**Kick-off: robotic lawn mower for a consumer garden brand**

The brand sells to owners of simple family lawns who want the grass cut without attending to it. We develop the mower and build it under contract, 30,000 a year. The dock and boundary wire already exist.

**Mowing**
- Lawns up to 1,500 m², mown within a 12-hour day, on slopes up to 1 in 3 (18°).
- Cutting width at least 200 mm; height adjustable by hand from 25 mm or lower to at least 50 mm.
- 18 V system, 35 W average draw, 2.5 hours of mowing per charge.

**Dock**
- It supplies 21 V at 3 A through the two sides of a tongue.
- The tongue is 81 mm wide and 16 mm high, its middle 109 mm above the ground. It reaches 35 mm into the mower's nose.

**Safety and behaviour**
- IEC 60335-2-107 applies. Blades stop within 2 s of a lift or a press on the stop control.
- A push of 30 N on the body, from any side, must register.
- It should notice larger obstacles before touching them, and go home in rain.

**Environment and handling**
- Outdoors all season and hosed down by owners: IPX5.
- At most 12 kg, carried with one hand.
- It must fit a carton of 700 × 500 × 300 mm inside.
- Owners change blades, and dealers the battery, with a screwdriver.

**Brand and cost**
- The upper body's colour changes by market; everything else stays common.
- Factory cost no more than €190, packed without dock. Where two solutions both do the job, take the cheaper one.

Processes and suppliers are open.

## Design

## What the lawn asks for

- **Speed.** At 0.5 m/s a 220 mm cut sweeps 0.5 × 0.22 × 3,600 = 396 m² an hour. Charging 5 Ah at 3 A takes at least 1.7 h, so 12 hours hold about 7.1 h of mowing, or 2,800 m². That is 1.9 times the lawn, a margin for overlapping paths.
- **Energy.** 35 W × 2.5 h = 87.5 Wh. Ten cells, five in series and two in parallel, give 18 V × 5 Ah = 90 Wh. A single row of five gives half.
- **Climb.** At 12 kg and 18°, gravity takes 36 N and rolling drag, taken as a tenth of the force on the ground, 11 N. On a 110 mm wheel radius that is 2.6 N m a wheel, or 5.2 N m if one wheel pushes alone.
- **Shock.** The mower lands on one wheel at three times its weight: 12 × 9.81 × 3 = 353 N.
- **Carrying.** Twice the weight for a jerk: 235 N.

## Choices that set the layout

| Question | Taken | Alternative, and why it loses |
|---|---|---|
| Traction | Two driven rear wheels, two front casters | Four driven wheels add two 0.71 kg gearmotors and their cost; two have the torque for the slope |
| Wheel support | Own axle in two bearings | Wheel in the same place on the gearbox's 8 mm shaft: 353 N × 56.5 mm bends it at about 400 MPa, before counting the keyseat |
| Touch sensing | Whole cover floats on four posts | A front bumper misses pushes from side and rear |
| Cutter | Three swinging blades, about 2.5 g each | A 220 × 40 × 2 steel bar stores about 28 J at 3,000 rpm; one small blade about 1 J |
| Cutting height | Motor on two parallel arms | A sliding column needs a seal that drags over 46 mm of travel; a boot rolls |

A sealed tub and lid carry everything that drives. The cover over them senses and protects. The panel with dial, display and stop button belongs to the lid and looks through a well in the cover, so a bump doesn't move the controls.

## Two gearmotors in a 500 mm carton

Each gearmotor is 131 mm long from gearbox face to encoder end. In line across the tub, the two leave 17 mm between them, and the mower is 454 mm wide over the wheel covers. No bevel stage or belt is needed.

Brushed motors with 100:1 planetary gears are the cheaper choice. They give 5 N m rated and 6.2 N m peak, against 2.6 and 5.2 needed. On 18 V instead of their 24 they turn about 45 rpm, or 0.52 m/s; the speed under load is to be measured.

The wheel's middle lies 27 mm outside the outer bearing's, and the bearings' middles are 17.5 mm apart. The shock therefore puts 353 × 44.5 / 17.5 = 900 N on the outer 6001, whose static rating is about 2.4 kN. At the circlip groove, 11.5 mm across, the axle sees about 53 MPa, or 160 with a notch factor of 3, under 303's yield of about 190. A 3 × 3 × 16 key passes the torque from gearbox to axle, and a 4 mm cross pin passes it to the wheel.

The pack stands behind the axle, where its 0.62 kg presses on the driven wheels.

## A cutter that stays level and gives way

A 50 W brushless motor turns the disc directly: 0.16 N m at 3,000 rpm. Its cup hangs on two equal arms 105 mm long, so the disc stays level at every height.

A one-turn cam under the dial lifts the upper arm 36.5 mm from its pivot. Its 15.6 mm lead over 320° gives 40 mm at the blades, in nine positions 5 mm apart from 20 to 60 mm. The arm only rests on the cam, so a bump in the lawn can push the cutter up 6 mm further.

The shield is 240 mm across. Its lip hangs 3 mm below the blades and stands 7.6 mm outside their tips.

## Feeling a push, a lift and a hand

Each post has a plunger for lift and a bending spring for push. The spring (2 mm wire, 13 mm outside, five coils) resists with about 750 N mm/rad. At the full 5.5 mm shift it leans 0.21 rad over a 26.5 mm lever: 6 N a post, 24 N in all. Magnets work Hall sensors through the closed lid, so the cover needs no moving shaft into the tub.

The carrying hand lifts the cover by 6 mm, which the plungers report. Then the sill of the hand opening meets a hook on the chassis. The rubber post sockets needn't carry the mower.

The stop button opens a normally closed switch. That clears a latch, which brakes all three motors without the controller.

## Keeping the hose out

A silicone gasket on the tub's rim is squeezed from 3.7 to 3 mm under twenty screws. Each drive unit seals with an O-ring under its flange and a lip seal on its axle. The boot closes the cutter's opening.

## Pieces, materials and processes

At 30,000 a year, moulds pay for themselves, and they bring bosses, ribs and snaps with the wall.

| Pieces | Material | Process | What it asks of the shape |
|---|---|---|---|
| Skirt, top shell | PP | Injection moulding with slides | Draft; a seam where the colour changes |
| Console surround, lid, hatch, dial, stop button | ASA | Injection moulding | Draft, rounded inside corners |
| Tub, wheels, motor cup, shield | PP-GF30 | Injection moulding | Ribs instead of thick walls |
| Bearing housings, disc, arms, hook, caster forks | PA6-GF30 | Injection moulding | Crush ribs where bearings press in |
| Cam, stop guide, plungers, post heads | Acetal | Injection moulding | Sliding faces |
| Tyres, boot, bellows, post sockets | EPDM | Rubber moulding | Folds that strip off the core |
| Axles | Stainless 303 | Turned, drilled, broached, ground | Blind keyway ends in a chip hole |
| Disc hub | A380 | Die casting, then reamed and tapped | Cored bore |
| Blades | Stainless 420 | Stamped, hardened, ground | Flat |
| Caster stems and pins | Stainless 304 | Cold headed | One diameter, rolled grooves |
| Charging contacts | Phosphor bronze | Stamped, nickel plated | Constant thickness |

Bought: motors, pack, bearings, seals, ultrasonic heads, display, switches, magnets, standard screws.

## Leads

One coiled lead joins lid and tub, so the lid can be laid aside. The display board gathers the lift, bump and cover leads into it. The cutter's lead has a loop for its travel. The cover's lead enters through a split gland.

## Assembly and service

1. Fit the charging port, casters and finished drive units to the tub.
2. Add the boot, cutter head, arms, cam and boards.
3. Build the lid with panel and posts, plug in its lead and screw it down.
4. Fit the dial, shield, disc, pack and wheels.
5. Snap the cover on, then screw the hook on from below.

Each blade hangs on one slotted screw. The pack drops out behind a hatch with four screws. Two hook screws free the cover.

## Check against the brief

- **Carton:** met, 604 × 454 × 257 mm in 700 × 500 × 300.
- **Mass, one-hand carrying:** estimated at 10 kg; to be weighed and tried. The 235 N bends the hook's 3 mm plate at only 18 MPa; the skirt's grip has to be worked out.
- **Cutting width and height:** met, 220 mm and 20 to 60 mm, against 200 and 25 to 50.
- **Lawn area:** 2,800 m² swept a day, but random paths would leave e^−1.9 = 15% of 1,500 m² uncut. Steering in lanes has to be worked out; real coverage to be tested.
- **Slope:** torque met; grip on wet grass to be tested. Standing still on it isn't met: there is no parking brake, gear drag is uncertain and shorted windings only slow a roll. Before release each wheel needs a brake that holds 36 × 0.11 = 4.0 N m without current, as one wheel may have to hold alone. The model doesn't have it: the motors leave only 17 mm between them, so the brake's place, its release and its cost have to be worked out.
- **18 V, 35 W, 2.5 h:** not shown. The pack holds 90 Wh against 87.5, but only new and full, and the charging diode keeps it below 21 V. It needs cells of at least 3 Ah instead of 2.5, in the same size; the average draw is to be tested.
- **Push of 30 N:** 24 N from the springs; the bellows add some, to be tested.
- **Blade stop in 2 s, the safety standard, IPX5, a season outdoors:** to be tested. First the light board, outside the seals, needs potting, and the circuit the standard's tilt sensor; the model has neither.
- **Boundary wire, obstacles and rain:** pick-up coils, two ultrasonic heads and two rain electrodes; to be tested.
- **Dock:** the tongue fits the port's mouth, but sure contact isn't met. Measured from the slot, it overlaps the contacts' flats by only 3 mm; from the nose's lower edge, not at all. The contacts stand 79.4 mm apart and spring onto the tongue. Each is pressed by only 0.8 mm, so a nose that stays 1 mm off centre frees one of them. Before release their flats must reach 15 mm further forward, stand closer together and spring further, and the port must centre the tongue so that neither is bent too far. The model has none of this yet: spacing, travel and guides have to be worked out together, and contact with the mower off centre is to be tested.
- **Blades and battery by screwdriver:** met.
- **Colour:** met; only the top shell changes.
- **€190:** not costed; quotes are needed before release. Brushed drives, moulded structure and in-line motors serve it.

Trade-offs I accept:
- The cover senses a bump but can't absorb it. Stopping from 0.5 m/s in 5.5 mm would take 23 m/s², more than the tyres can give, so the sill strikes the hook; that both outlast this is still to be shown.
- Opening the tub means taking off the cover and the dial, then twenty screws.
- Brush life stays open: full days run 210 h a month. It needs a test, and brushless drives if it falls short.

design.py (build123d, millimetres) builds the pieces and their assembly, and ends with product, the parts list, where each made piece names the folder of its shop programs. Its other words: bodies: what moves as one, the first standing still; joins: how the copies of a body hold; joints: a tree, each at 0 in the pose drawn; stops: copies that meet at the end of a range; loops: pins that close a linkage; couples: gears, screws, belts and cables; followers: pushed along until they touch; rolls: how it runs on the floor; springs: their two ends; cables: drawn only; order: each copy with the way it comes from, and how far; show: about six seconds of the product at work; along: threaded on before the wire is fixed; slings: cloth or cord fast to two bodies; yearly: how many are made in a year; spec: the ratings, loads, sizes and flows of such a product; drives: what moves each axis. Part 1 of 4:

FILE: design.py
import math
from functools import cache
from itertools import accumulate

from build123d import *

# Origin on the ground under the rear axle; the nose points to -y, the mower's left side is +x.
# ---------------------------------------------------------------- sizes: cover
HEM_Z = 45
FLARE = ((32, 1), (44, 1), (55, 1), (64, 0.92), (71, 0.55), (78, 0.12), (86, 0))  # height, share of the hem's flare
# Stations from nose to tail: hem x, y; shoulder x, y; flare; shoulder's rounding; crown x, y
STATIONS = (
    (0, -480, 0, -467, 6, 14, 0, -300), (60, -476, 58, -464, 6, 14, 12, -299), (121, -461, 116, -451, 6, 15, 24, -295), (169, -432, 161, -424, 6, 16, 34, -288),
    (200, -388, 191, -383, 5, 18, 41, -277), (219, -331, 207, -330, 3, 20, 45, -260), (228, -268, 208, -270, 1, 22, 46, -235), (230, -205, 198, -212, 0, 24, 46, -200),
    (224, -145, 183, -153, 0, 24, 46, -160), (198, -85, 173, -93, 0, 22, 46, -115), (174, -22, 169, -32, 0, 20, 46, -70), (168, 42, 164, 28, 0, 20, 44, -35),
    (163, 107, 153, 81, 0, 20, 38, -14), (124, 130, 115, 101, 0, 20, 28, -5), (60, 130, 56, 105, 0, 20, 14, -1), (0, 129, 0, 105, 0, 20, 0, 0),
)
ROOF_FROM, ROOF_STEP = -480, 40  # a row every 40 from the nose back, a column every 40 from the middle out
ROOF = (
    (136, 135, 132, 126, 116, 104, 90),
    (164, 163, 162, 159, 146, 130, 112),
    (186, 186, 186, 190, 168, 146, 126),
    (207, 207, 208, 214, 189, 157, 134),
    (222, 222, 222, 224, 200, 165, 138),
    (230, 230, 230, 228, 207, 171, 140),
    (236, 236, 235, 233, 213, 174, 140),
    (241, 241, 240, 238, 218, 178, 140),
    (245, 245, 244, 241, 225, 184, 142),
    (248, 248, 247, 244, 235, 196, 150),
    (251, 251, 249, 247, 244, 212, 165),
    (253, 253, 251, 250, 249, 222, 178),
    (255, 254, 253, 252, 250, 225, 182),
    (256, 255, 254, 252, 248, 223, 180),
    (253, 253, 253, 251, 244, 215, 172),
    (241, 241, 240, 236, 224, 195, 155),
)
CROWN_Z, CROWN_RISE = 256, 0.09
SKIRT_WALL, SHELL_WALL, DECK_TOP, DECK_UNDER, SEAM_GAP = 3.2, 2.6, 3.1, 5.7, 0.5  # depths under the skin
# The seam between the white shell and the skirt, from the nose's tongue to the tail
SEAM = (
    (0, -445, 159), (22, -446, 158), (43, -447, 157), (58, -451, 153), (71, -458, 143), (84, -458, 131), (100, -454, 128), (120, -446, 129), (147, -432, 132),
    (170, -409, 135), (188, -382, 138), (198, -357, 141), (203, -339, 138), (207, -321, 128), (211, -303, 118), (212, -281, 117), (212, -256, 121), (210, -231, 127),
    (205, -215, 142), (196, -201, 172), (182, -180, 196), (170, -157, 213), (161, -126, 225), (155, -92, 236), (151, -56, 244), (149, -10, 248), (145, 26, 249),
    (133, 55, 249), (111, 72, 248), (75, 82, 247), (38, 86, 247), (0, 87, 247),
)
SEAM_FOCUS, SEAM_LEAN = (0, -170, 105), (0.5, 0.28, 1)  # the seam's faces point away from here
DECK_OPENING = ((0, -408), (85, -410), (122, -428), (160, -408), (182, -368), (180, -325), (150, -250), (140, -190), (116, -130), (108, -20), (102, 30), (70, 62), (0, 62))
SHELL_SCREWS = ((84, -433, 148), (186, -285, 155), (146, -160, 206), (130, -50, 231), (78, 70, 233))  # x, y, the boss's foot
GRIP_W, GRIP_Y, GRIP_TOP, GRIP_SLOPE = 132, 75, 254.5, 8  # the notch on top, and the bar that stands in it
GRIP_Z = (175, 220)  # the hand's opening in the tail
SLOT, SLOT_R, SLOT_BEVEL = ((57, 84), (50, 122)), 10, 1.6  # half width and height of the nose slot's corners
VENTS = (((-317, 142), (-283, 143), (-278, 127), (-300, 129)), ((-277, 144), (-251, 148), (-251, 133), (-271, 129)), ((-244, 149), (-215, 161), (-224, 143), (-243, 135)))
SIDE_X, SIDE_LEAN = 221, 4  # the flat of the flank at the hem, degrees
ARCH_ROOT_X, ARCH_LIP_X = 138, 226
ARCH_ROOT = ((-385, 30), (-350, 90), (-290, 150), (-215, 192), (-165, 216), (-115, 229), (-65, 238), (-18, 242), (30, 244), (66, 241), (88, 226), (96, 190))
ARCH_LIP = ((-196, 30), (-178, 86), (-151, 142), (-136, 182), (-116, 212), (-89, 235), (-55, 251), (-22, 257), (13, 251), (32, 238), (44, 220), (50, 190))
WHEEL_OPENING = ((-104, 30), (-126, 75), (-131, 115), (-120, 160), (-92, 203), (-50, 231), (-5, 240), (30, 233), (52, 221))
WHEEL_WELL_X = 150
POD_AT, POD_TOE, POD_LEAN = (155, -361, 197), 21, 2  # the sensor's centre, degrees toed in and leaning back
POD_FLOOR, SCOOP_X = -24, -17  # the scoop's floor and wall, from that centre
POD = ((0, -19, 20, 17), (22, -22, 20, 15), (44, -26, 15, 9), (62, -30, 6, 0), (74, -32, -6, -12))  # behind its face: inner side, outer side, top
SLEEVE_D, SENSOR_D = 24, 16
DRIVER_D, DRIVER_END = 14, 38  # the potted barrel behind each transducer, with its transformer and receiver
CREASE_X, CREASE = 93, ((-352, -1.5), (-373, 2), (-394, 2.2), (-414, 1.2), (-434, -1))  # the bonnet's ridge: y, height
# Console surround: outline x, y; top's edge x, y, height over the roof; well's edge x, y, height over the roof; well's foot x, y, z
CONSOLE = (
    (0, -387, 0, -378, 18, 0, -313, 4, 0, -293, 213), (35, -386, 33, -377, 18, 24, -313, 4, 18, -293, 213), (68, -382, 62, -374, 17, 46, -312, 4, 35, -292, 213),
    (87, -377, 79, -369, 14, 60, -309, 4, 46, -289, 213), (95, -370, 88, -362, 11, 68, -305, 4, 52, -285, 213), (102, -357, 96, -351, 7, 76, -298, 4, 57, -280, 213),
    (108, -338, 104, -335, 4.5, 83, -287, 4, 61, -272, 214), (116, -303, 113, -302, 2.5, 90, -266, 3, 64, -256, 215), (122, -262, 119, -262, 2, 94, -240, 3, 66, -235, 217),
    (125, -222, 122, -222, 2, 96, -212, 3, 66, -210, 219), (122, -198, 119, -199, 2, 95, -192, 3, 66, -192, 221), (109, -170, 106, -171, 2, 90, -168, 2.5, 66, -168, 223),
    (97, -140, 94, -141, 2, 85, -139, 2, 66, -139, 226), (94, -99, 91, -99, 2, 82, -99, 2, 66, -99, 229), (92, -40, 89, -40, 2, 80, -40, 2, 66, -40, 234),
    (89, 2, 86, 2, 2, 77, -2, 2, 64, -8, 237), (80, 28, 78, 26, 2, 70, 19, 2, 58, 8, 238), (60, 42, 59, 39, 2, 53, 31, 2, 43, 17, 239),
    (28, 49, 28, 46, 2, 25, 37, 2, 20, 21, 239), (0, 51, 0, 48, 2, 0, 38, 2, 0, 22, 239),
)
CONSOLE_WALL, CONSOLE_DEPTH, APRON_Z = 2.5, 18, 208
CONSOLE_EARS = ((121, -318, 206), (103, -100, 229), (92, 22, 236))  # x, y, top
GRAIN_PITCH, GRAIN_DEPTH, GRAIN_TURN, GRAIN_END = 4, 0.4, 45, -262  # the fine V grooves on the surround's brow
LIGHT_W, LIGHT_H, LIGHT_Z, LED_PITCH = 156, 9, 204, 24
LIGHT_SCREW, LIGHT_BOARD_Z, LED_Y, LENS_TAB = (52, -346), 199, -364, (74, -371.5)
RAIN_X, RAIN_Y, RAIN_Z, RAIN_D, RAIN_HEAD = 12, -342, 219, 3, 6
POSTS, SOCKET_Z, SOCKET_D = ((100, -296), (116, 48)), 203, 18
BUMP_MAGNET_AT = (78, -124, 165)  # halfway between the front and the rear posts

# ---------------------------------------------------------------- sizes: common
WALL, BOARD = 2.6, 1.6
SMALL_PILOT, SMALL_CLEAR, SMALL_BOSS = 2.3, 3.4, 6.4  # for ISO 7049 ST2.9
LARGE_PILOT, LARGE_CLEAR, LARGE_BOSS = 3.1, 4.4, 8  # for ISO 7049 ST3.9
MAGNET_D, MAGNET_H = 8, 3
PRESS = 0.2  # a moulded seat's interference: twice the mould's tolerance
SEAT_LEAD, SEAT_DEPTH = 1, 1.8  # an O-ring's pocket: its lead-in, and the bore behind it
COVE, SHUT_OFF, LEAD_IN = WALL / 2, 4, 20  # a moulding's inside corners; degrees where steel shuts on steel, and where an O-ring goes in

# ---------------------------------------------------------------- sizes: wheels and drives (along the axle)
WHEEL_R, TREAD_R, RIM_R, TYRE_W, TYRE_X = 110, 100, 94.5, 48, 172
LUGS, LUG_W, SPOKES, TYRE_KEYS = 24, 19, 5, 10
LUG_PHASE, SPOKE_PHASE = (1.5, 14), (58, 15)
HUB_CAP_R, HUB_RISE = 28, 7
TYRE_STRETCH = 2  # the tyre's bore is moulded so much smaller than the rim, a side
WEB_Z, HUB_Z = 29, 12  # from the tyre's inner face
GEAR_D, GEAR_L, MOTOR_L, ENCODER_L, GEAR_PCD, GEAR_BOSS, GEAR_SHAFT, GEAR_SHAFT_L = 42, 50, 67, 14, 35, 25, 8, 22  # 42 mm planetary gearmotor
KEY_W, KEY_L, KEY_AT, KEY_SEAT, KEYWAY = 3, 16, 12.5, 2.2, 5.4  # DIN 6885 key: its middle from the gearbox's face, its seat and the axle's keyway from the axis
PAD_X, PLATE_X, PLATE_T, PLATE_D, PLATE_PCD, SPIGOT_D, HOUSING_PCD = 146, 139.5, 2.5, 58, 50, 60, 79
HOUSING_GLAND = (2.8, 1.5)  # width and depth of the face seal's recess round the spigot
AXLE_X, AXLE_D, AXLE_COLLAR, AXLE_END = 145, 12, 18, 219
INNER_X, OUTER_X, SEAL_X, DRIVE_PIN_X, DRIVE_PIN_L = 147, 165, 175, 187, 28
INNER_BEARING, OUTER_BEARING, AXLE_SEAL_D, CIRCLIP_GROOVE = (15, 32, 9), (AXLE_D, 28, 8), 30, 11.5  # 6002 and 6001: bore, outside, width

# ---------------------------------------------------------------- sizes: chassis
TUB_X, TUB_FRONT, TUB_REAR, TUB_R, TUB_WALL, RIM_Z, FLANGE_Z, FLANGE_W = 136, -398, 86, 30, 3.5, 157, 149, 11.5
TUB_COVE = TUB_WALL / 2
FLOOR_Z, BAY_Z, SHELF_Z, BAY_FRONT, BAY_REAR = 100, 68, 125, -44, 40  # the undersides of the three floors
PACK, PACK_Y, HATCH_Z, PACK_TOP = (100, 40, 77.5), 61, 52, 130  # 5 x 2 upright cells of 65.2, under the plug and the protection board
PACK_SOCKET_AT, PACK_SOCKET, PACK_POLES = (30, 72), (20, 9), ((-5.5, 0), (0, 0), (5.5, 0))  # plus, thermistor, minus
HATCH_SCREWS, HATCH_RIBS, HATCH_RIB_H, BOX_X = ((60, 48), (60, 74)), (-21, -6, 6, 21), 6, 70
LID_Z = 160
LID_SCREWS = (*((x, TUB_FRONT - 7.5) for x in (45, 102)), *((TUB_X + 7.5, y) for y in (-350, -275, -200, -125, -50, 45)), *((x, TUB_REAR + 7.5) for x in (102, 36)))
MAIN_Z, MAIN_SCREWS = 137, ((72, -52), (72, 60))
LOOP_Z, LOOP_Y, LOOP_SCREWS = 113, -332, (-88, 0, 88)
PORT_Y, PORT_Z, PORT_DEPTH, PORT_SCREW_X, STUD_Y = -409, 109, 45, 30, -392  # the port's screws lead the current into the tub, where their nuts bear at STUD_Y
CONTACT_T, CONTACT_H, CONTACT_X, CONTACT_BEND, CONTACT_FLARE = 0.6, 22, 40, 2, 35
LID_GLAND, GLAND_D = (42, -322), 20
CARRY_SCREW, CARRY_PILOT, CARRY_W, CARRY_T, CARRY_Z, CARRY_Y = (54, TUB_REAR + 7.5), 6.6, 118, 3, 182.4, (60, 104.4, 118.2)  # the hook's underside; its heel, its buffer and its lip
COVER_LEAD, LIFT_LEAD, LOOP_LEAD, WIRE, LID_LEAD = 6, 3.5, 4, 2.4, 5.5
FLOOR_CLIPS, FLOOR_CLIP_X, FLOOR_CLIP_Z = (-245, -90), 112, 114  # forks on the floor ribs, and under the deck, that pinch the leads
DECK_CLIPS, COVER_CLIP_X, LIFT_CLIP_X, REAR_CLIP, DECK_CLIP_Z = (-230, -160), 62, 73, (94, -20), 152
CASTER_AT, CASTER_R, CASTER_W, TRAIL, CASTER_SEATS = (100, -370), 36, 30, 22, (94, 115)
FORK_IN, FORK_OUT, CROWN_UNDER, STEM_D, CASTER_PIN_D = 16, 19.5, 77, 7.94, 6  # the stem is 5/16 in wire

# ---------------------------------------------------------------- sizes: cutter (the hub's and cup's z from the blades' underside)
CUT_D, CUT_Z, CUT_LOW, CUT_HIGH, FLOAT = 220, 40, 20, 60, 6
DISC_Y, DISC_R, BLADES, BLADE_PIVOT = -165, 96, 3, 86
BLADE_L, BLADE_W, BLADE_T, BLADE_HOLE, BLADE_BEVEL, INSERT_D = 35, 18, 0.6, 6.4, 20, 5.6
HUB_FACE, HUB_PCD, SHIELD_R, CUP_FLOOR, CUP_R, CUP_TOP = 10, 30, 120, 31, 26, 134
CUTTER_D, CUTTER_L, CUTTER_PCD = 45, 62, 36
OPENING_R, RING_Z, RING_PCD, CUFF = 44, 111, 118, (48, 58)
ARM_L, ARM_H, ARM_Z, ARM_IN, ARM_OUT, PIN_D, CHEEK_X, HOOK_X = 105, 12, (140, 168), 30, 33.6, 5, 29.7, 40
PIVOT_Y = DISC_Y - ARM_L
BRACKET_SCREWS = ((38, -256), (38, -282))
CAM_Z, CAM_R, CAM_FLANGE, TRACK_R, FINGER_R, CAM_SHAFT, CAM_TOP = 152, 19.8, 4, 17.5, 3, 12, 230

# ---------------------------------------------------------------- sizes: control panel
TOWER_X, TOWER_FRONT, TOWER_REAR, TOWER_TOP = 58, -285, 13, 226
PANEL_Y, PANEL_Z, PANEL_SLOPE, PANEL_SINK = -104, 219, 4.3, 7  # the key panel's plane passes through y, z
DIAL_Y, DIAL_D, DIAL_FLOOR, DIAL_TOP, DIAL_RIBS, SCALE_D, SCALE_Z, CLICKS, CLICK = -216, 66, 206, 237, 44, 86, 214, 9, 40
DIAL_TURN = CLICK * (CLICKS - 1)
LEVER = DIAL_Y - TRACK_R - PIVOT_Y  # from the arm's pivot to its finger
CAM_LEAD = (CUT_HIGH - CUT_LOW) * LEVER / ARM_L * 360 / DIAL_TURN
DETENT_R, DETENT_BALL, DETENT_Z, DETENT_SEAT, DIAL_LUG = 22, 6, 219, 203, 8  # the lug in degrees
WINDOW_W, WINDOW_H, KEY_Y, KEY_PITCH, KEYS = 74, 17, -83, 22, 4
DISPLAY_Z, DISPLAY_SCREWS = 205.2, ((36, -124), (36, -69))
STOP_Y, STOP_Z, STOP_H, STOP_TRAVEL, STOP_RIBS, STOP_RIB_H = -27, 224.5, 32, 2.5, 11, 2.4
STOP_BASE = ((27, -31), (41, -28), (41, 22), (30, 31))
STOP_CROWN = ((20, -25), (21, -24), (30, 15), (19, 22))
STOP_STEM, STOP_FOOT, STOP_FLOOR, STOP_COLLAR, STOP_SEAT = 8, 219.2, 219.5, 236, 238  # the stem's end, the pocket's floor, the collar's top, the spring's seat
STEM_LEAD = 1.8  # the length of the stem's lead-in
GUIDE_D, GUIDE_Z, STOP_RESTS = 12.8, (223.4, 250.5), (-22, 16)  # the stem's acetal guide; the ribs that the cap lands on
DRAIN_W, RING_DRAIN_W, STOP_DRAIN_W = 12, 6, 42  # rain leaves the dial's well forward, the scale ring and the button's pocket backward

# ---------------------------------------------------------------- sizes: cover posts
WELL_Z, WELL_D, WELL_COVE, POST_SCREW, PLUNGER_D, NECK_Z, BALL_Z, BALL_D = 138, 20, 1, 15, 12, (175, 192), 210, 9
SHIFT, LIFT, HALL_Z, SPIGOT_R = 5.5, 6, 133.4, 4.62  # the spigots spread the bending spring's end coils, which bite into them
BEAD_R, BEAD_RISE, BEAD_LAND, CUFF_D, BELLOWS_LIP_D, BELLOWS_LIP = 9.5, 3, 1, 16.5, 10, 1.5  # the bellows' foot sits under the cap's bead, its lip over the head's collar
FOLDS, FOLD_PITCH, FOLD_FROM, FOLD_R = 4, 6, 170, (13.6, 8.4)  # where the flanks meet at crest and root
FOLD_WIDTH, FOLD_ROUND = 2, (1.5, 0.5)  # a flank's wall along the radius; the radii outside and inside a fold
BUMP_BOARD_Z, BUMP_SCREW, BREATHER_AT = 156.5, 17, (-42, -322)

# ---------------------------------------------------------------- sizes: where the leads plug in, on each board
MAIN_X = 84
MAIN_PLUGS = {"pack": (MAIN_X, 40), "left wheel": (MAIN_X, -4), "charge": (MAIN_X, -36), "right wheel": (-MAIN_X, -4), "boundary": (-MAIN_X, -36), "cutter": (-30, -50), "lid": (20, -50)}
PANEL_PLUGS = {"main": (0, -44), "cover": (39.5, -108), "bump": (39.5, -56), "lift 1": (39.5, -93), "lift 2": (-39.5, -93), "lift 3": (39.5, -42), "lift 4": (-39.5, -42)}
LOOP_PLUG, HALL_PLUG, BUMP_PLUG, STOP_SWITCH_AT = (-60, 14), (0, -30), (0, 8), (0, STOP_Y)
LIGHT_PLUGS = {"main": (32, -341), "left head": (62.5, -339), "right head": (-62.5, -339), "rain": (0, -338)}


# ---------------------------------------------------------------- features that many pieces share
DRAFT = 1
CUT, KEEP = Mode.SUBTRACT, Mode.INTERSECT
SIDES = (1, -1)


def both(*places):
    """Each place on the left, and its twin on the right."""
    return [(side * p[0], *p[1:]) for p in places for side in SIDES]


def circle_of(d, count, first=0):
    return [(d / 2 * math.cos(math.radians(first + 360 * k / count)), d / 2 * math.sin(math.radians(first + 360 * k / count))) for k in range(count)]


def lean(height, draft=DRAFT):
    return abs(height) * math.tan(math.radians(draft))


def edges_at(shape, z):
    """The edges that lie level at this height."""
    return [e for e in shape.edges() if all(abs((e @ t).Z - z) < 0.001 for t in (0, 0.3, 0.6, 1))]


def boss(d, z0, z1, draft=DRAFT, mode=Mode.ADD, on=Plane.XY, root=0, end=0):
    """A round boss or hole that is d across at z0 and narrows toward z1; root and end are the radii of its fillets there."""
    foot = Plane(on.offset(z0).origin, on.x_dir, on.z_dir * math.copysign(1, z1 - z0))
    r, tip, high = d / 2, d / 2 - lean(z1 - z0, draft), abs(z1 - z0)
    if root or end:
        start = [(0, -0.5), (r + root + 0.1, -0.5), (r + root + 0.1, 0)] if root else [(0, 0)]
        add(Solid.revolve(Plane.XZ * polygon([*start, (r, 0, root), (tip, high, end), (0, high)]), 360, Axis.Z).moved(foot.location), mode=mode)
    else:
        add(Solid.make_cone(r, tip, high, foot) if draft else Solid.make_cylinder(r, high, foot), mode=mode)


def polygon(points, r=0):
    """A face through the points, with corners of radius r; a point's third number is a radius of its own."""
    face = Face(Wire.make_polygon([(*p[:2], 0) for p in points]))
    for x, y, own in (p for p in points if any(p[2:])):
        face = face.fillet_2d(own, face.vertices().sort_by_distance((x, y, 0))[:1])
    return face.fillet_2d(r, face.vertices()) if r else face


def oblong(x0, x1, y0, y1, r=0):
    return polygon([(x0, y0), (x1, y0), (x1, y1), (x0, y1)], r)


def mirrored(half):
    """A whole outline from its left half."""
    return [p for p in half if p[0]] + [(-x, y) for x, y in half[::-1] if x]


def drafted(face, z0, z1, draft=DRAFT):
    way = Vector(0, 0, z1 - z0)
    face = (face if face.normal_at().Z * way.Z > 0 else -face).moved(Pos(0, 0, z0))
    return Solid.extrude_taper(face, way, draft) if draft else Solid.extrude(face, way)


def pad(face, z0, z1, draft=DRAFT, mode=Mode.ADD, on=Plane.XY, end=0):
    """A pad or pocket that has the face's outline at z0 and narrows toward z1, where its edges have the radius end."""
    solid = drafted(face, z0, z1, draft)
    add((solid.fillet(end, edges_at(solid, z1)) if end else solid).moved(on.location), mode=mode)


def turned(points, mode=Mode.ADD, r=0):
    """Revolves the section (radius, z) about z."""
    add(Solid.revolve(Plane.XZ * polygon(points, r), 360, Axis.Z), mode=mode)


def ribbed_seat(d, mouth, floor, draft=0):
    """A moulded seat for a bearing: eight ribs crush to its ring, so the wall isn't strained."""
    with BuildPart() as seat:
        boss(d + 0.4, mouth, floor, 0.6)
        with PolarLocations((d - PRESS + 2.9) / 2, 8, 22.5):
            boss(2.9 + lean(mouth - floor, draft), floor, mouth, draft, CUT)
    return seat.part


def ring_seat(d, mouth):
    """The pocket for an O-ring of 1.5 cord, under a mouth that leads it in."""
    r, start = d / 2, mouth - SEAT_LEAD
    turned([(0, mouth + 1), (r + lean(SEAT_LEAD + 1, LEAD_IN), mouth + 1), (r, start, 1), (r, start - SEAT_DEPTH), (0, start - SEAT_DEPTH)], CUT)


def cable_clip(width, root, tip):
    """Two fingers, side by side along x, that pinch a lead which runs along y."""
    for side in SIDES:
        pad(oblong(*sorted((side * (width / 2 - 0.25), side * (width / 2 + 1.7))), -3, 3), root, tip, 0.6)


def grown(half, by):
    """The left half of an outline, moved outward."""
    near = [(-half[1][0], half[1][1]), *(p[:2] for p in half), (-half[-2][0], half[-2][1])]
    ways = [((Vector(c) - Vector(b)).normalized() + (Vector(b) - Vector(a)).normalized()).normalized() for a, b, c in zip(near, near[1:], near[2:])]
    return [(p[0] + by * w.Y, p[1] - by * w.X, *p[2:]) for p, w in zip(half, ways)]


ALONG_X = Plane.YZ  # sketch x is y, sketch y is z
TO_NOSE = Plane.XZ  # sketch x is x, sketch y is z, the normal points to -y


# ---------------------------------------------------------------- the cover's skin
def faired(values, t):
    """The value at place t (0 to the last index) on a fair curve that evenly spaced values guide."""
    k = min(max(int(t), 0), len(values) - 2)
    b, c, t = values[k], values[k + 1], t - k
    a, d = values[k - 1] if k else 2 * b - c, values[k + 2] if k + 2 < len(values) else 2 * c - b
    return ((1 - t) ** 3 * a + (4 - 6 * t * t + 3 * t ** 3) * b + (1 + 3 * t + 3 * t * t - 3 * t ** 3) * c + t ** 3 * d) / 6


def roof(x, y):
    """The height of the cover's top."""
    return faired([faired((row[1], *row), abs(x) / ROOF_STEP + 1) for row in ROOF], (y - ROOF_FROM) / ROOF_STEP)


@cache
def profile(u):
    """The skin's section at station u: hem, flare, wall, round shoulder, roof."""
    flip = lambda r: (-r[0], r[1], -r[2], r[3], r[4], r[5], -r[6], r[7])
    hx, hy, sx, sy, flare, blend, cx, cy = (faired(c, u + 1) for c in zip(flip(STATIONS[1]), *STATIONS, flip(STATIONS[-2])))
    hem, edge, crown = Vector(hx, hy, HEM_Z), Vector(sx, sy, roof(sx, sy)), Vector(cx, cy, 0)
    out = Vector(hx - cx, hy - cy).normalized()
    foot = hem - out * flare
    wall = lambda z: foot + (edge - foot) * ((z - HEM_Z) / (edge.Z - HEM_Z))
    low = [wall(z) + out * (flare * share) for z, share in FLARE]
    run, points = math.hypot(sx - cx, sy - cy), []
    for s in (blend / run, *(blend / run + (1 - blend / run) * k / 9 for k in range(1, 10))):
        x, y = sx + (cx - sx) * s, sy + (cy - sy) * s
        level = max(0, (s - 0.6) / 0.4) ** 3  # the crown, which the console replaces, ends in a plane
        points.append(Vector(x, y, roof(x, y) * (1 - level) + (CROWN_Z + CROWN_RISE * y) * level))
    top = edge.Z - blend
    a, b = wall(top), points[0]
    shoulder = [a * (1 - t) ** 2 + edge * (2 * t * (1 - t)) + b * t * t for t in (0, 0.25, 0.5, 0.75)]
    return low + [wall(FLARE[-1][0] + (top - FLARE[-1][0]) * t) for t in (0.25, 0.52, 0.78)] + shoulder + points


@cache
def skin(depth):
    """The cover's body without arches and pods, so far under its outside."""
    count, columns = 2 * (len(STATIONS) - 1), []
    for k in range(count + 1):
        here, before, after = (profile(k / 2 + e) for e in (0, -0.05, 0.05))
        column = []
        for i, p in enumerate(here):
            back, on = p - here[max(i - 1, 0)], here[min(i + 1, len(here) - 1)] - p
            up = back * on.length ** 2 + on * back.length ** 2 if back.length and on.length else back + on
            normal = (after[i] - before[i]).cross(up).normalized()
            normal = Vector(normal.X, normal.Y, 0) if i == 0 else Vector(0, 0, 1) if i == len(here) - 1 else normal
            q = p - normal * depth
            column.append(Vector(q.X * (0 < k < count), q.Y, q.Z))
        columns.append(column)
    return Solid.make_loft([ring(row) for row in zip(*columns)])


def ring(half, spans=None):
    """A closed curve that is symmetric about x = 0, from its left half: nose to tail."""
    spans = spans or [1] * (len(half) - 1)
    ways = [Vector((Vector(a) - Vector(b)).length / s, 0, 0) * way for a, b, s, way in ((half[0], half[1], spans[0], 1), (half[-1], half[-2], spans[-1], -1))]
    left = Edge.make_spline([Vector(p) for p in half], ways, parameters=[0, *accumulate(spans)], scale=False)
    right = Edge.make_spline([Vector(-p.X, p.Y, p.Z) for p in map(Vector, half[::-1])], ways[::-1], parameters=[0, *accumulate(spans[::-1])], scale=False)
    return Wire([left, right])


def seam_cutter(down=0.0, spread=None):
    """All that lies on the white shell's side of the seam, moved so far toward the skirt; spread lets it run out level."""
    focus, points = Vector(SEAM_FOCUS), [Vector(p) for p in SEAM]
    spans = [(b - a).length for a, b in zip(points, points[1:])]
    near = [Vector(-points[1].X, points[1].Y, points[1].Z), *points, Vector(-points[-2].X, points[-2].Y, points[-2].Z)]
    outer, inner = [], []
    for a, p, b in zip(near, near[1:], near[2:]):
        out = Vector(*(c * k for c, k in zip(p - focus, SEAM_LEAN)))
        p = p + ((b - p).normalized() + (p - a).normalized()).cross(out).normalized() * down
        outer.append(p + out * 0.12)
        inner.append(p - out * 0.14)
    scaled = lambda half, k, z=None: [Vector(p.X * k, focus.Y + (p.Y - focus.Y) * k, z or p.Z) for p in half]
    beyond = [scaled(outer, spread), scaled(outer, spread, 330)] if spread else [scaled(outer, 1.15, 330)]
    return Solid.make_loft([ring(r, spans) for r in (scaled(inner, 0.8, 90), inner, outer, *beyond)], ruled=True)


def arch(depth):
    """The left wheel arch, so far under its outside."""
    sections = []
    for x, points, other in ((ARCH_ROOT_X, ARCH_ROOT, ARCH_LIP), (ARCH_LIP_X, ARCH_LIP, ARCH_ROOT)):
        moved = []
        for k, (p, q) in enumerate(zip(points, other)):
            way = (Vector(points[min(k + 1, len(points) - 1)]) - Vector(points[max(k - 1, 0)])).normalized()
            inward = Vector(way.Y, -way.X)
            slope = (Vector(q) - Vector(p)).dot(inward) / (ARCH_LIP_X - ARCH_ROOT_X)
            moved.append(Vector(x - depth, *tuple(Vector(p) + inward * (depth * math.hypot(1, slope)) - (Vector(q) - Vector(p)) * (depth / abs(ARCH_LIP_X - ARCH_ROOT_X)) * (1 if x == ARCH_ROOT_X else -1))[:2]))
        a, b = moved[0], moved[-1]
        corners = [b, Vector(b.X, b.Y + 5, 20 - depth), Vector(a.X, a.Y, 20 - depth), a]
        sections.append(Wire([Edge.make_spline(moved, parameters=list(range(len(moved)))), *(Edge.make_line(p, q) for p, q in zip(corners, corners[1:]))]))
    return Solid.make_loft(sections, ruled=True)


def twins(solid):
    return [solid, solid.mirror(Plane.YZ)]


def flanks(depth):
    """What lies between the two flat flanks."""
    x = lambda z: SIDE_X - depth - (z - HEM_Z) * math.tan(math.radians(SIDE_LEAN))
    return drafted(polygon(mirrored([(x(0), 0), (x(300), 300)])), -200, 520, 0).moved(TO_NOSE.location)


def wheel_opening():
    points = [(WHEEL_WELL_X, *p) for p in WHEEL_OPENING]
    corners = [points[-1], (WHEEL_WELL_X, 150, 196), (WHEEL_WELL_X, 150, 0), (WHEEL_WELL_X, points[0][1], 0), points[0]]
    outline = Wire([Edge.make_spline(points), *(Edge.make_line(p, q) for p, q in zip(corners, corners[1:]))])
    wider = outline.transform_geometry(Matrix([[1, 0, 0, 150], [0, 1.025, 0, 0], [0, 0, 1.025, -3.5], [0, 0, 0, 1]]))
    return Solid.make_loft([outline, wider], ruled=True)


def nose_slot():
    """Its bevelled rim follows the nose."""
    (x0, z0), (x1, z1) = SLOT

    def rim(by, depth=0.0, y=None):
        half = Wire.make_polygon([(0, z0 - by), (x0 + 1.5 + 1.2 * by, z0 - by), (x1 + 0.8 * by, z1 + by), (0, z1 + by)], close=False)
        half = half.fillet_2d(SLOT_R + by, half.vertices().sort_by(Axis.X)[2:])
        points = [half @ (k / 20) for k in range(21)]
        front = lambda p: min(hit.Y for hit, _ in skin(0).find_intersection_points(Axis((max(p.X, 0.1), 0, p.Y), (0, 1, 0))))
        return ring([(p.X, y or front(p) + depth, p.Y) for p in points])

    return Solid.make_loft([rim(SLOT_BEVEL + 2, y=-520), rim(SLOT_BEVEL + 0.8, -0.8), rim(0, SLOT_BEVEL), rim(-0.6, y=-440)], ruled=True)


def grip_opening():
    return drafted(oblong(-GRIP_W / 2, GRIP_W / 2, *GRIP_Z, 5), -190, -92).moved(TO_NOSE.location)


def grip_bar(depth):
    """The raised bar over the grip, so far under its outside."""
    side = GRIP_W / 2 - 0.5 - depth
    with BuildPart() as bar:
        pad(oblong(-side, side, GRIP_Y + 0.5 + depth, GRIP_Y + 20 - depth, 5 - depth), GRIP_TOP - 16, GRIP_TOP + 2, 4)
        split(bisect_by=Plane((0, GRIP_Y, GRIP_TOP - depth)).rotated((-GRIP_SLOPE, 0, 0)), keep=Keep.BOTTOM)
        if not depth:
            fillet(bar.faces().sort_by(Axis.Z)[-1].edges(), 2)
    return bar.part


@cache
def skirt_outside():
    with BuildPart() as outside:
        add([skin(0), *twins(arch(0))])
        add(flanks(0), mode=KEEP)
        add(seam_cutter(SEAM_GAP) - skin(DECK_TOP), mode=CUT)  # the white shell lies flush on a sunken deck
        pad(polygon(mirrored(grown(DECK_OPENING, 2.5)), 14), 290, 140, mode=CUT)
        add(grip_bar(0))
        with BuildPart(mode=CUT):  # cups for the shell's bosses
            with Locations(*both(*SHELL_SCREWS)):
                boss(10.4, 0, 60, -DRAFT)
                boss(SMALL_CLEAR, 1, -6, 0)
    return outside.part


@cache
def skirt_room():
    with BuildPart() as room:
        add([skin(SKIRT_WALL) - (seam_cutter(3.5) - skin(DECK_UNDER)), *twins(arch(SKIRT_WALL))])
        add(flanks(SKIRT_WALL), mode=KEEP)
        add(grip_bar(SKIRT_WALL))
        with BuildPart(mode=CUT):
            with Locations(*both(*SHELL_SCREWS)):
                boss(15, -WALL, 50, -DRAFT)
            with Locations(*both(POSTS[1])):
                add(socket_tube())
        pad(polygon([(-600, -30), (220, -30), (220, 92), (60, 68), (-60, HEM_Z), (-600, HEM_Z)]), -320, 320, 0, on=ALONG_X)  # under the hem
    return room.part


@cache
def socket_tube():
    """The boss that holds a post's rubber socket."""
    with BuildPart() as tube:
        boss(SOCKET_D + 3.6, SOCKET_Z, 262, -0.6)
        boss(SOCKET_D, SOCKET_Z, 262, 0.6, CUT)
    return tube.part


def make_skirt():
    with BuildPart() as skirt:
        add(skirt_outside())
        add(skirt_room(), mode=CUT)
        add([*twins(wheel_opening()), nose_slot(), grip_opening()], mode=CUT)
    return skirt.part


POD_PLACE = Pos(POD_AT) * Rot(0, 0, -POD_TOE)
SENSOR_PLACE = POD_PLACE * Rot(90 - POD_LEAN, 0, 0)


def pod(depth):
    """The left sensor pod, so far under its outside."""
    sections = []
    for y, x0, x1, top in POD:
        x0, x1, top, y = x0 + depth, x1 - depth, top - depth, y + depth * (1 if y == 0 else -1 if y == POD[-1][0] else 0)
        r = min(17, (x1 - x0) / 2 - 1) - depth / 2
        waist = (top - r - 60) / 2
        points = [(x0 - 5, -60), (x0 - 2.5, waist), (x0, top - r), (x0 + 0.3 * r, top - 0.28 * r), ((x0 + x1) / 2, top), (x1 - 0.4 * r, top - 0.28 * r), (x1 - 1, top - r), (x1 + 1.5, waist), (x1 + 4, -60)]
        points = [(u, y + lean(1, POD_LEAN) * v, v) for u, v in points]
        sections.append(Wire([Edge.make_spline(points, parameters=[0, 1.6, 3.2, 4.2, 5.2, 6.2, 7.2, 8.8, 10.4]), Edge.make_line(points[-1], points[0])]))
    return Solid.make_loft(sections).moved(POD_PLACE)


def scoop(depth):
    """The notch that clears the left sensor's view."""
    outline = oblong(SCOOP_X - depth, 70, -90, 6 + depth)
    return drafted(outline, POD_FLOOR + 68, POD_FLOOR - depth, 2).moved(POD_PLACE)


def ridge():
    sections = [Wire.make_polygon([(CREASE_X - 3, y, roof(CREASE_X, y) - 6), (CREASE_X + 1.5, y, roof(CREASE_X, y) + h), (CREASE_X + 17, y, roof(CREASE_X + 17, y) - 2), (CREASE_X + 17, y, roof(CREASE_X, y) - 12)]) for y, h in CREASE]
    return Solid.make_loft(sections)


def console_spans():
    return [math.dist(a[:2], b[:2]) for a, b in zip(CONSOLE, CONSOLE[1:])]


def console_outline(by, z):
    return ring([(x, y, z) for x, y in grown([row[:2] for row in CONSOLE], by)], console_spans())


def vent_pins():
    return [drafted(polygon(vent, 1.5), 190, 260, 0).moved(ALONG_X.location) for vent in VENTS]


def sensor_pin():
    """Round on the pod's face, and drawn out toward the nose."""
    mouth = Face(Wire.make_circle(SLEEVE_D / 2, Plane.XY.offset(-SHELL_WALL / 2))).moved(Pos(0, 5, 0) * SENSOR_PLACE)
    return Solid.extrude(mouth, (0, -200, 0))


@cache
def shell_outside():
    with BuildPart() as outside:
        add([skin(0), *twins(ridge())])
        add(twins(scoop(0)), mode=CUT)
        add(twins(pod(0)))
        add(Solid.make_loft([console_outline(0.7, 170), console_outline(0.7, 290)], ruled=True), mode=CUT)
        pad(oblong(-GRIP_W / 2, GRIP_W / 2, GRIP_Y, 130, 5), 275, 225, mode=CUT)
    return outside.part


@cache
def shell_room():
    with BuildPart() as room:
        add(skin(SHELL_WALL))
        add(twins(scoop(SHELL_WALL)), mode=CUT)
        add(twins(pod(SHELL_WALL)))
        with BuildPart(mode=CUT):
            with Locations(*both(*SHELL_SCREWS, *CONSOLE_EARS)):
                boss(SMALL_BOSS, 0, 45, -0.6)
                boss(SMALL_PILOT + 0.15, 0, 45, 0.55, CUT)
    return room.part


def make_top_shell():
    with BuildPart() as shell:
        add(shell_outside())
        add(shell_room(), mode=CUT)
        add(seam_cutter(), mode=KEEP)
        add([twin for pin in (*vent_pins(), sensor_pin()) for twin in twins(pin)], mode=CUT)
    return shell.part


def console_rings():
    outline = [(x, y, roof(x, y) + 0.8) for x, y, *_ in CONSOLE]
    brow = [(x, y, roof(x, y) + h) for _, _, x, y, h, *_ in CONSOLE]
    edge = [(x, y, roof(x, y) + h) for *_, x, y, h, _, _, _ in CONSOLE]
    return outline, brow, edge, [row[-3:] for row in CONSOLE]


def shifted(half, out, up=0.0, level=None):
    return ring([(x, y, z + up if level is None else level) for x, y, z in grown(half, out)], console_spans())


def light_slot(play=0.0):
    return drafted(oblong(-LIGHT_W / 2 + play, LIGHT_W / 2 - play, LIGHT_Z - LIGHT_H / 2 + play, LIGHT_Z + LIGHT_H / 2 - play, 4.2 - play), 362, 470, 0).moved(TO_NOSE.location)


@cache
def console_hull():
    outline, brow, edge, foot = console_rings()
    return Solid.make_loft([shifted(outline, 0.8, level=150), shifted(outline, 0.45, -CONSOLE_DEPTH - 8), shifted(outline, 0), shifted(brow, 0), shifted(edge, 0), shifted(foot, 0), shifted(foot, -1, level=180)], ruled=True)


@cache
def console_hollow():
    outline, brow, edge, foot = console_rings()
    w = CONSOLE_WALL
    corners = [shifted(outline, -w, -1.6), shifted(brow, -0.8 * w, -w), shifted(edge, 0.5 * w, -w), shifted(foot, w + 0.2, -0.6 * w)]
    hollow = Solid.make_loft([
        shifted(outline, 34, level=120), shifted(outline, 30, -CONSOLE_DEPTH), shifted(outline, 0.3 - w, -CONSOLE_DEPTH), *corners,
        shifted(foot, w - 0.6, level=APRON_Z), shifted(foot, -5, level=APRON_Z), shifted(foot, -12, level=196)], ruled=True)
    return hollow.fillet(w / 2, [e for e in hollow.edges() if any(corner.distance_to(e @ 0.5) < 0.01 for corner in corners)])


def console_ears(by):
    """Each ear's place and its outline, which reaches in to the surround's wall."""
    return [((x, y, z), oblong(*sorted((math.copysign(5 + by, x), -math.copysign(13 - by, x))), -5 - by, 5 + by, 4)) for x, y, z in both(*CONSOLE_EARS)]


def brow_grooves():
    """Each groove crosses the brow at a slant, and follows its curve."""
    _, brow, edge, _ = console_rings()
    field = Face(shifted(brow, -3, level=0)) - Face(shifted(edge, 3, level=0)) - oblong(-150, 150, GRAIN_END, 100)
    turn = Pos(0, RAIN_Y) * Rot(0, 0, GRAIN_TURN)
    lines = Compound([Edge.make_line((k * GRAIN_PITCH, -200), (k * GRAIN_PITCH, 200)).moved(turn) for k in range(-35, 36)])
    vee = Wire.make_polygon([(0, 0, -GRAIN_DEPTH), (1.7, 0, 1), (-1.7, 0, 1)]).rotate(Axis.Z, GRAIN_TURN)
    on_top = lambda p: max((hit for hit, _ in console_hull().find_intersection_points(Axis(p, (0, 0, 1)))), key=lambda hit: hit.Z)
    return [Solid.make_loft([vee.moved(Pos(on_top(line @ (k / 5)))) for k in range(6)]) for line in Compound(field.intersect(lines)).edges() if line.length > GRAIN_PITCH]


@cache
def console_outside():
    with BuildPart() as outside:
        add(console_hull())
        add(brow_grooves(), mode=CUT)
        with BuildPart():
            for place, ear in console_ears(0):
                with Locations(place):
                    pad(ear, -10, 0, 2)
                    boss(SMALL_CLEAR, 1, -5, 0, CUT)
        with BuildPart(mode=CUT):
            with Locations(*both((RAIN_X, RAIN_Y, RAIN_Z))):
                boss(RAIN_D - 0.08, 1, -15, 0)  # the electrode's knurl bites here
                boss(RAIN_HEAD + 0.4, 0, 15, -DRAFT)
    return outside.part


@cache
def console_room():
    with BuildPart() as room:
        add(console_hollow())
        with BuildPart(mode=CUT):
            for place, ear in console_ears(1):
                with Locations(place):
                    pad(ear, 5, -WALL, SHUT_OFF)
            add(Solid.make_loft([console_outline(-CONSOLE_WALL / 2, z) for z in (170, 290)], ruled=True), mode=CUT)
        with BuildPart(mode=CUT):
            with Locations(*both(POSTS[0])):
                add(socket_tube())
        fillet([e for e in room.edges(Select.LAST) if e.is_closed and (e @ 0).Z > SOCKET_Z + 1], CONSOLE_WALL / 3)
        with BuildPart(mode=CUT):
            with Locations(*both((RAIN_X, RAIN_Y))):
                boss(7.5, RAIN_Z - 8, 235, -DRAFT)
            with Locations(*both((*LIGHT_SCREW, LIGHT_BOARD_Z + BOARD))):
                boss(SMALL_BOSS, 0, 35, -DRAFT)
                boss(SMALL_PILOT + 0.1, 0, 16, 0.5, CUT)
            with Locations(BUMP_MAGNET_AT):
                boss(MAGNET_D + 3.6, 0, 85, -0.6)
                boss(MAGNET_D + 0.15, 0, MAGNET_H, 0, CUT)
                boss(MAGNET_D - 1, 0, 85, 0.6, CUT)
    return room.part


def make_console_surround():
    with BuildPart() as surround:
        add(console_outside())
        add(console_room(), mode=CUT)
        add(light_slot(), mode=CUT)
    return surround.part


def make_light_lens():
    with BuildPart() as lens:
        add(light_slot(0.1))
        add(console_hull(), mode=KEEP)
        add(console_hollow(), mode=CUT)
        with Locations((LENS_TAB[0], 0, LIGHT_Z)):
            boss(2.4, -LENS_TAB[1], 5 - LENS_TAB[1], -DRAFT, on=TO_NOSE)  # the gate's tab, free behind the wall
    return lens.part


# ---------------------------------------------------------------- chassis
def tub_outline(by=0.0):
    return oblong(-TUB_X - by, TUB_X + by, TUB_FRONT - by, TUB_REAR + by, TUB_R + by)


def tub_form(depth):
    """The tub's three floors and its wall, so far under the outside."""
    with BuildPart() as form:
        pad(tub_outline(lean(10) - depth), RIM_Z + 10, BAY_Z + depth)
        pad(oblong(-200, 200, -460, BAY_FRONT + depth + lean(50)), FLOOR_Z - 50, FLOOR_Z + depth, mode=CUT)
        pad(oblong(-200, 200, BAY_REAR - depth - lean(75), 150), SHELF_Z - 75, SHELF_Z + depth, mode=CUT)
        fillet([e for z in (FLOOR_Z, BAY_Z, SHELF_Z) for e in form.edges().filter_by_position(Axis.Z, z + depth - 0.01, z + depth + 0.01)], 4.5 - depth if depth else 4)
    return form.part


def pack_outline(by):
    return oblong(-PACK[0] / 2 - by, PACK[0] / 2 + by, PACK_Y - PACK[1] / 2 - by, PACK_Y + PACK[1] / 2 + by, 4 + by)


def axle_plane(side, x=0.0):
    return Plane((side * x, 0, WHEEL_R), (0, side, 0), (side, 0, 0))


RING_SCREWS = [(x, DISC_Y + y) for x, y in circle_of(RING_PCD, 4, 45)]


@cache
def tub_room():
    floor = FLOOR_Z + TUB_WALL
    with BuildPart() as room:
        add(tub_form(TUB_WALL))
        pad(pack_outline(3.2), SHELF_Z + 1, PACK_TOP + TUB_WALL, mode=CUT)  # the battery bay's roof
        for side in SIDES:  # cored beside the battery bay
            pad(oblong(*sorted((side * (PACK[0] / 2 + 2.9), side * (BOX_X - 3.2))), PACK_Y - PACK[1] / 2 - 2, PACK_Y + PACK[1] / 2 + 0.4, 2.5), PACK_TOP + 5, HATCH_Z + 12, 0.6, end=COVE)
        with BuildPart(mode=CUT):
            with Locations(*both(CASTER_AT)):
                boss(28, floor, CASTER_SEATS[1] + 7, root=TUB_COVE)
                add(ribbed_seat(22, CASTER_SEATS[1] + 7, CASTER_SEATS[1]), mode=CUT)  # for a 608 bearing
            for places, top in ((both(*MAIN_SCREWS), MAIN_Z), ([(x, LOOP_Y) for x in LOOP_SCREWS], LOOP_Z), (RING_SCREWS + both(*BRACKET_SCREWS), RING_Z)):
                with Locations(*places):
                    boss(SMALL_BOSS, top, floor - 1, -0.6)
                    boss(SMALL_PILOT, top, top - 8.5, 0, CUT)
            for y in (-300, -245, -90):  # floor ribs
                pad(oblong(-TUB_X, TUB_X, y - 1.1, y + 1.1), floor - 1, floor + 7)
            for x in (-100, 100):
                pad(oblong(x - 1.1, x + 1.1, -300, BAY_FRONT - 6), floor - 1, floor + 7)
            for side, width in ((1, 2 * WIRE), (-1, LOOP_LEAD)):
                with Locations(*((side * FLOOR_CLIP_X, y) for y in FLOOR_CLIPS)):
                    cable_clip(width, floor - 1, FLOOR_CLIP_Z + 4)
            with Locations(*both((PORT_SCREW_X, 0))):  # seats for the port's nuts
                pad(oblong(-5.5, 5.5, TUB_FRONT, STUD_Y), floor - 1, PORT_Z + 5.5, 0)
            with Locations((0, DISC_Y)):
                turned([(54, floor - 1), (54.1, floor + 3), (55.8, floor + 3), (56, floor - 1)])  # locates the boot's flange
    return room.part

def make_tub():
    with BuildPart() as tub:
        add(tub_form(0))
        pad(oblong(-200, 200, -460, 150), RIM_Z, RIM_Z + 20, 0, CUT)
        pad(tub_outline(FLANGE_W), FLANGE_Z, FLANGE_Z + 3, 0)
        for z, r in ((FLANGE_Z, TUB_COVE), (FLANGE_Z + 3, 1)):  # the upper one stays under the gasket
            fillet(tub.faces().filter_by(Plane.XY).filter_by_position(Axis.Z, z - 0.1, z + 0.1)[0].inner_wires()[0].edges(), r)
        with Locations(*both(*LID_SCREWS)):
            boss(LARGE_BOSS - 0.3, FLANGE_Z + 1, LID_Z)
            boss(LARGE_BOSS - 0.3, FLANGE_Z + 1, FLANGE_Z - 4)
            boss(LARGE_PILOT, LID_Z, LID_Z - 12.5, 0, CUT)
        with Locations(*both(CARRY_SCREW)):
            boss(LARGE_BOSS + 1, FLANGE_Z + 1, LID_Z)
            boss(LARGE_CLEAR + 0.2, LID_Z, FLANGE_Z, 0.5, CUT)
        # battery bay, open downward
        pad(oblong(-BOX_X, BOX_X, PACK_Y - PACK[1] / 2 - 4.4, PACK_Y + PACK[1] / 2 + 4.4, 6), SHELF_Z + 4.5, HATCH_Z + 9, 0.6)
        pad(pack_outline(3.6), HATCH_Z + 9, HATCH_Z, 0.6)
        with Locations(*both(*HATCH_SCREWS)):
            boss(SMALL_BOSS + 0.4, HATCH_Z + 9, HATCH_Z)
            boss(SMALL_PILOT, HATCH_Z, HATCH_Z + 9, 0, CUT)
        pad(pack_outline(1.2), HATCH_Z, PACK_TOP, 0.6, CUT, end=TUB_COVE)
        for side in SIDES:  # the seats of the drive units, which slides form
            boss(SPIGOT_D + 9.4, TUB_X - 4, PAD_X, on=axle_plane(side))
            fillet(tub.edges(Select.NEW), TUB_COVE)
            for place in circle_of(HOUSING_PCD, 4, 45):
                boss(LARGE_BOSS + 0.6, TUB_X - 4, PAD_X, on=axle_plane(side).shift_origin(axle_plane(side).from_local_coords(place)))
        with Locations(*both((PORT_SCREW_X, 0, PORT_Z))):
            boss(LARGE_BOSS + 2.6, -TUB_FRONT - 4, -PORT_Y, on=TO_NOSE)
        with Locations(*both(CASTER_AT)):
            boss(27.5, FLOOR_Z, CASTER_SEATS[0], root=TUB_COVE)
        add(tub_room(), mode=CUT)
        with Locations(*both(CASTER_AT)):
            add(ribbed_seat(22, CASTER_SEATS[0], CASTER_SEATS[0] + 7), mode=CUT)  # for a 608 bearing
            boss(19.8, CASTER_SEATS[0], CASTER_SEATS[1], mode=CUT)
        for side in SIDES:
            boss(SPIGOT_D + 0.2, PAD_X, TUB_X - 6, 0.5, CUT, axle_plane(side))
            boss(SPIGOT_D - 0.2 + 2 * HOUSING_GLAND[0], PAD_X, PAD_X - HOUSING_GLAND[1], 2, CUT, axle_plane(side))  # the housing's flange squeezes the O-ring 60 x 2 against this floor
            with Locations(*(axle_plane(side).from_local_coords(p) - axle_plane(side).origin for p in circle_of(HOUSING_PCD, 4, 45))):
                boss(LARGE_PILOT, PAD_X, PAD_X - 11, 0, CUT, axle_plane(side))
        with Locations(*both(MAIN_SCREWS[0])):
            boss(3.6, FLOOR_Z, MAIN_Z - 10.5, 0.6, CUT)  # cored
        with Locations((0, DISC_Y)):
            boss(2 * OPENING_R, FLOOR_Z, FLOOR_Z + TUB_WALL, 0, CUT)
        with Locations(*both((PORT_SCREW_X, 0, PORT_Z))):
            boss(LARGE_CLEAR + 0.2, -PORT_Y, -STUD_Y, 0.5, CUT, TO_NOSE)
            boss(6.4, -PORT_Y, -PORT_Y - 2, 0, CUT, TO_NOSE)  # for the O-ring 4 x 1.5, on the screw's plain shank
        with Locations(PACK_SOCKET_AT):
            pad(socket_outline(0.15), PACK_TOP, PACK_TOP + TUB_WALL, mode=CUT)
    return tub.part


def make_rim_gasket():
    """A U of silicone that grips the tub's rim; its narrow bead is drawn 0.7 higher than the lid leaves it."""
    back = RIM_Z + 1.2
    with BuildPart() as gasket:
        pad(tub_outline(1.5), RIM_Z - 4, back, 0)
        pad(tub_outline(-TUB_WALL - 1.5), RIM_Z - 4, back, 0, CUT)
        with BuildPart():
            pad(tub_outline(-0.4), back, LID_Z + 0.7, 10)
            pad(tub_outline(0.4 - TUB_WALL), back, LID_Z + 0.7, -10, CUT)
        with BuildPart(mode=CUT):
            pad(tub_outline(-0.2), RIM_Z - 4, RIM_Z, 0)
            pad(tub_outline(0.1 - TUB_WALL), RIM_Z - 4, RIM_Z, 0, CUT)
    return gasket.part


def hatch_outline(by):
    return oblong(-64 - by, 64 + by, PACK_Y - 24 - by, PACK_Y + 24 + by, 6 + by)


FOAM, FOAM_T, HATCH_PAD = (-PACK[0] / 2 - 4.2, PACK[0] / 2 + 4.2, -PACK[1] / 2 - 4, PACK[1] / 2 + 4, 6), 3, 2.2  # the foam, and what the hatch leaves of it


def make_hatch():
    top = HATCH_Z - HATCH_PAD
    with BuildPart() as hatch:
        pad(hatch_outline(2.8), top + 2, top - WALL)
        fillet(hatch.edges().group_by(Axis.Z)[0], 1.5)
        pad(hatch_outline(0.4), top + 2, top, 0, CUT)
        with Locations(*((0, PACK_Y + y) for y in HATCH_RIBS)):  # these keep the foam squeezed under the pack's weight
            pad(oblong(-63, 63, -0.9, 0.9), top - WALL, top - WALL - HATCH_RIB_H)
        with Locations(*both(*HATCH_SCREWS)):
            boss(SMALL_BOSS, top, HATCH_Z, 0)  # limits the squeeze
            boss(SMALL_CLEAR, top - WALL, HATCH_Z, 0, CUT)
    return hatch.part


def make_hatch_gasket():
    with BuildPart() as gasket:
        pad(oblong(*FOAM), 0, FOAM_T, 0)
    return gasket.part


def make_carry_hook():
    """Screwed to the chassis, it reaches over the grip's sill. The sill carries the mower by it, and ends a bump against its buffer or its lip."""
    (heel, buffer, lip), side, rib = CARRY_Y, CARRY_W / 2, CARRY_W / 6
    with BuildPart() as hook:
        pad(oblong(-side, side, heel, lip + 3.4, 3), CARRY_Z, CARRY_Z + CARRY_T, 2)
        fillet(hook.edges().group_by(Axis.Z)[-1], 1.5)
        with BuildPart():
            pad(oblong(-side, side, heel, buffer, 3), CARRY_Z, CAP_Z)
            for x0, x1 in ((2.6 - side, -rib - 0.65), (0.65 - rib, rib - 0.65), (rib + 0.65, side - 2.6)):  # three pockets between two ribs
                pad(oblong(x0, x1, heel + 2.6, buffer - 2.6, 2), CAP_Z, CARRY_Z, mode=CUT, end=COVE)
        loft([oblong(3 - side + e, side - 3 - e, lip + 6 * e, lip + 3.4 - e).moved(Pos(0, 0, z)) for e, z in ((0, CARRY_Z), (0.2, CARRY_Z - 10))], ruled=True)
        for y, way, tip in ((buffer, 1, -lean(3)), (lip, -1, 0.36)):  # the roots that the sill strikes
            pad(polygon([(y - way, CARRY_Z + 1), (y + 2 * way, CARRY_Z + 1), (y + 2 * way, CARRY_Z), (y, CARRY_Z, CARRY_T / 2), (y + tip, CARRY_Z - 3), (y - way, CARRY_Z - 3)]), 3.1 - side, side - 3.1, 0, on=ALONG_X)
        with Locations(*both(CARRY_SCREW)):
            boss(LARGE_BOSS + 0.8, CARRY_Z, CAP_Z, 0.5)
            boss(CARRY_PILOT - 0.3, CAP_Z, LID_Z + 0.6, 4)
            boss(LARGE_PILOT + 0.1, LID_Z, CARRY_Z - 2, 0.5, CUT)
    return hook.part


def port_mouth(by):
    return oblong(-SLOT[0][0] + 3 - by, SLOT[0][0] - 3 + by, SLOT[0][1] + 1 - PORT_Z - by, SLOT[1][1] - PORT_Z + by, 4 + by)


def make_charge_port():
    """The funnel for the dock's tongue; z points to the nose."""
    with BuildPart() as port:
        pad(port_mouth(2.4), PORT_DEPTH, 0, 1.5)
        pad(oblong(-SLOT[0][0] - 7, SLOT[0][0] + 7, SLOT[0][1] - PORT_Z - 11, 6, 3), PORT_DEPTH, PORT_DEPTH - 2.2)  # keeps grass out of the gap to the skirt
        pad(port_mouth(0), PORT_DEPTH, WALL, 1.5, CUT)
        with Locations(*both((PORT_SCREW_X, 0))):
            boss(LARGE_CLEAR, 0, WALL, 0, CUT)
    return port.part


CONTACT_FOOT, CONTACT_LEG, CONTACT_TIP = 8, 22, 19  # the flats: behind the screw, along the tongue, flared


def make_charging_contact():
    r = CONTACT_BEND + CONTACT_T / 2
    with BuildPart() as contact:
        with BuildSketch(Plane.XZ):
            with BuildLine() as middle:
                foot = Line((-CONTACT_FOOT, CONTACT_T / 2), (CONTACT_X - PORT_SCREW_X - r, CONTACT_T / 2))
                heel = JernArc(foot @ 1, foot % 1, r, 90)
                leg = Line(heel @ 1, heel @ 1 + (0, CONTACT_LEG))
                knee = JernArc(leg @ 1, leg % 1, r, -CONTACT_FLARE)
                Line(knee @ 1, knee @ 1 + (knee % 1) * CONTACT_TIP)
            trace(line_width=CONTACT_T)
        extrude(amount=CONTACT_H / 2, both=True)
        boss(LARGE_CLEAR, 0, CONTACT_T, 0, CUT)
    return contact.part


# ---------------------------------------------------------------- lid and control panel
def panel_plane(up=0.0):
    return Plane((0, PANEL_Y, PANEL_Z), (1, 0, 0), (0, -math.sin(math.radians(PANEL_SLOPE)), math.cos(math.radians(PANEL_SLOPE)))).offset(up)


def grown_polygon(half, by, r=0):
    outline = polygon(mirrored(half))
    outline = Face(outline.outer_wire().offset_2d(by, Kind.INTERSECTION)) if by else outline
    return outline.fillet_2d(r, outline.vertices()) if r else outline


def tower(depth):
    """The panel that looks through the cover, so far under its outside."""
    with BuildPart() as form:
        pad(oblong(-TOWER_X - 1 + depth, TOWER_X + 1 - depth, TOWER_FRONT + depth, TOWER_REAR - depth, 22 - depth), LID_Z - 2 * depth + 1, TOWER_TOP - depth, 1.5)
        split(bisect_by=panel_plane(PANEL_SINK - depth), keep=Keep.BOTTOM)
        if depth:
            fillet([e for e in form.edges() if min((e @ 0).Z, (e @ 1).Z) > DIAL_FLOOR and (abs(e.center().X) > 1 or abs(e.center().Y - PANEL_Y) > 100)], 1)
        side = 0.45 * depth
        pad(oblong(-54.5 - side, 54.5 + side, -176.5 - side, 44.5 + side, 16 + side), 9.5 - depth, -depth, 40, CUT, panel_plane(), end=COVE + depth)
        pad(oblong(-45.5 - depth, 45.5 + depth, DIAL_Y - 49 - depth, DIAL_Y + 53 + depth, 12 + depth), DIAL_FLOOR + 18, DIAL_FLOOR - depth, 2, CUT, end=1 + depth)
        pad(oblong(-DRAIN_W / 2 - depth, DRAIN_W / 2 + depth, TOWER_FRONT - 5, DIAL_Y), DIAL_FLOOR + 18, DIAL_FLOOR - depth, 2, CUT)
        with Locations((0, STOP_Y)):
            pad(grown_polygon(STOP_BASE, 1 + depth, 3 + depth), TOWER_TOP, STOP_FLOOR - depth, 2, CUT, end=COVE + depth)
            pad(oblong(-STOP_DRAIN_W / 2 - depth, STOP_DRAIN_W / 2 + depth, STOP_BASE[0][1] - STOP_RIB_H - 1 - depth, TOWER_REAR - STOP_Y + 5), TOWER_TOP, STOP_FLOOR - depth, 2, CUT)
    return form.part


def tower_foot(shape, z):
    return [e for e in edges_at(shape, z) if abs(e.center().X) < TOWER_X + 2 and TOWER_FRONT - 2 < e.center().Y < TOWER_REAR + 2]


def sector(r0, r1, middle, span):
    turn = lambda r, a: (r * math.cos(math.radians(middle + a)), r * math.sin(math.radians(middle + a)))
    return polygon([turn(r0, -span / 2), turn(r1, -span / 2), turn(r1, span / 2), turn(r0, span / 2)])


POST_SCREWS = [(x, y + side * POST_SCREW) for x, y in both(*POSTS) for side in SIDES]
BUMP_SCREWS = [(BUMP_MAGNET_AT[0], BUMP_MAGNET_AT[1] + side * BUMP_SCREW) for side in SIDES]
KEY_PLACES = [((k - (KEYS - 1) / 2) * KEY_PITCH, KEY_Y) for k in range(KEYS)]


def ring_drain(by):
    pad(oblong(-RING_DRAIN_W / 2 - by, RING_DRAIN_W / 2 + by, DIAL_D / 2 - 2, SCALE_D / 2 + 1.5), SCALE_Z, DIAL_FLOOR - 2 * by, 2, CUT)
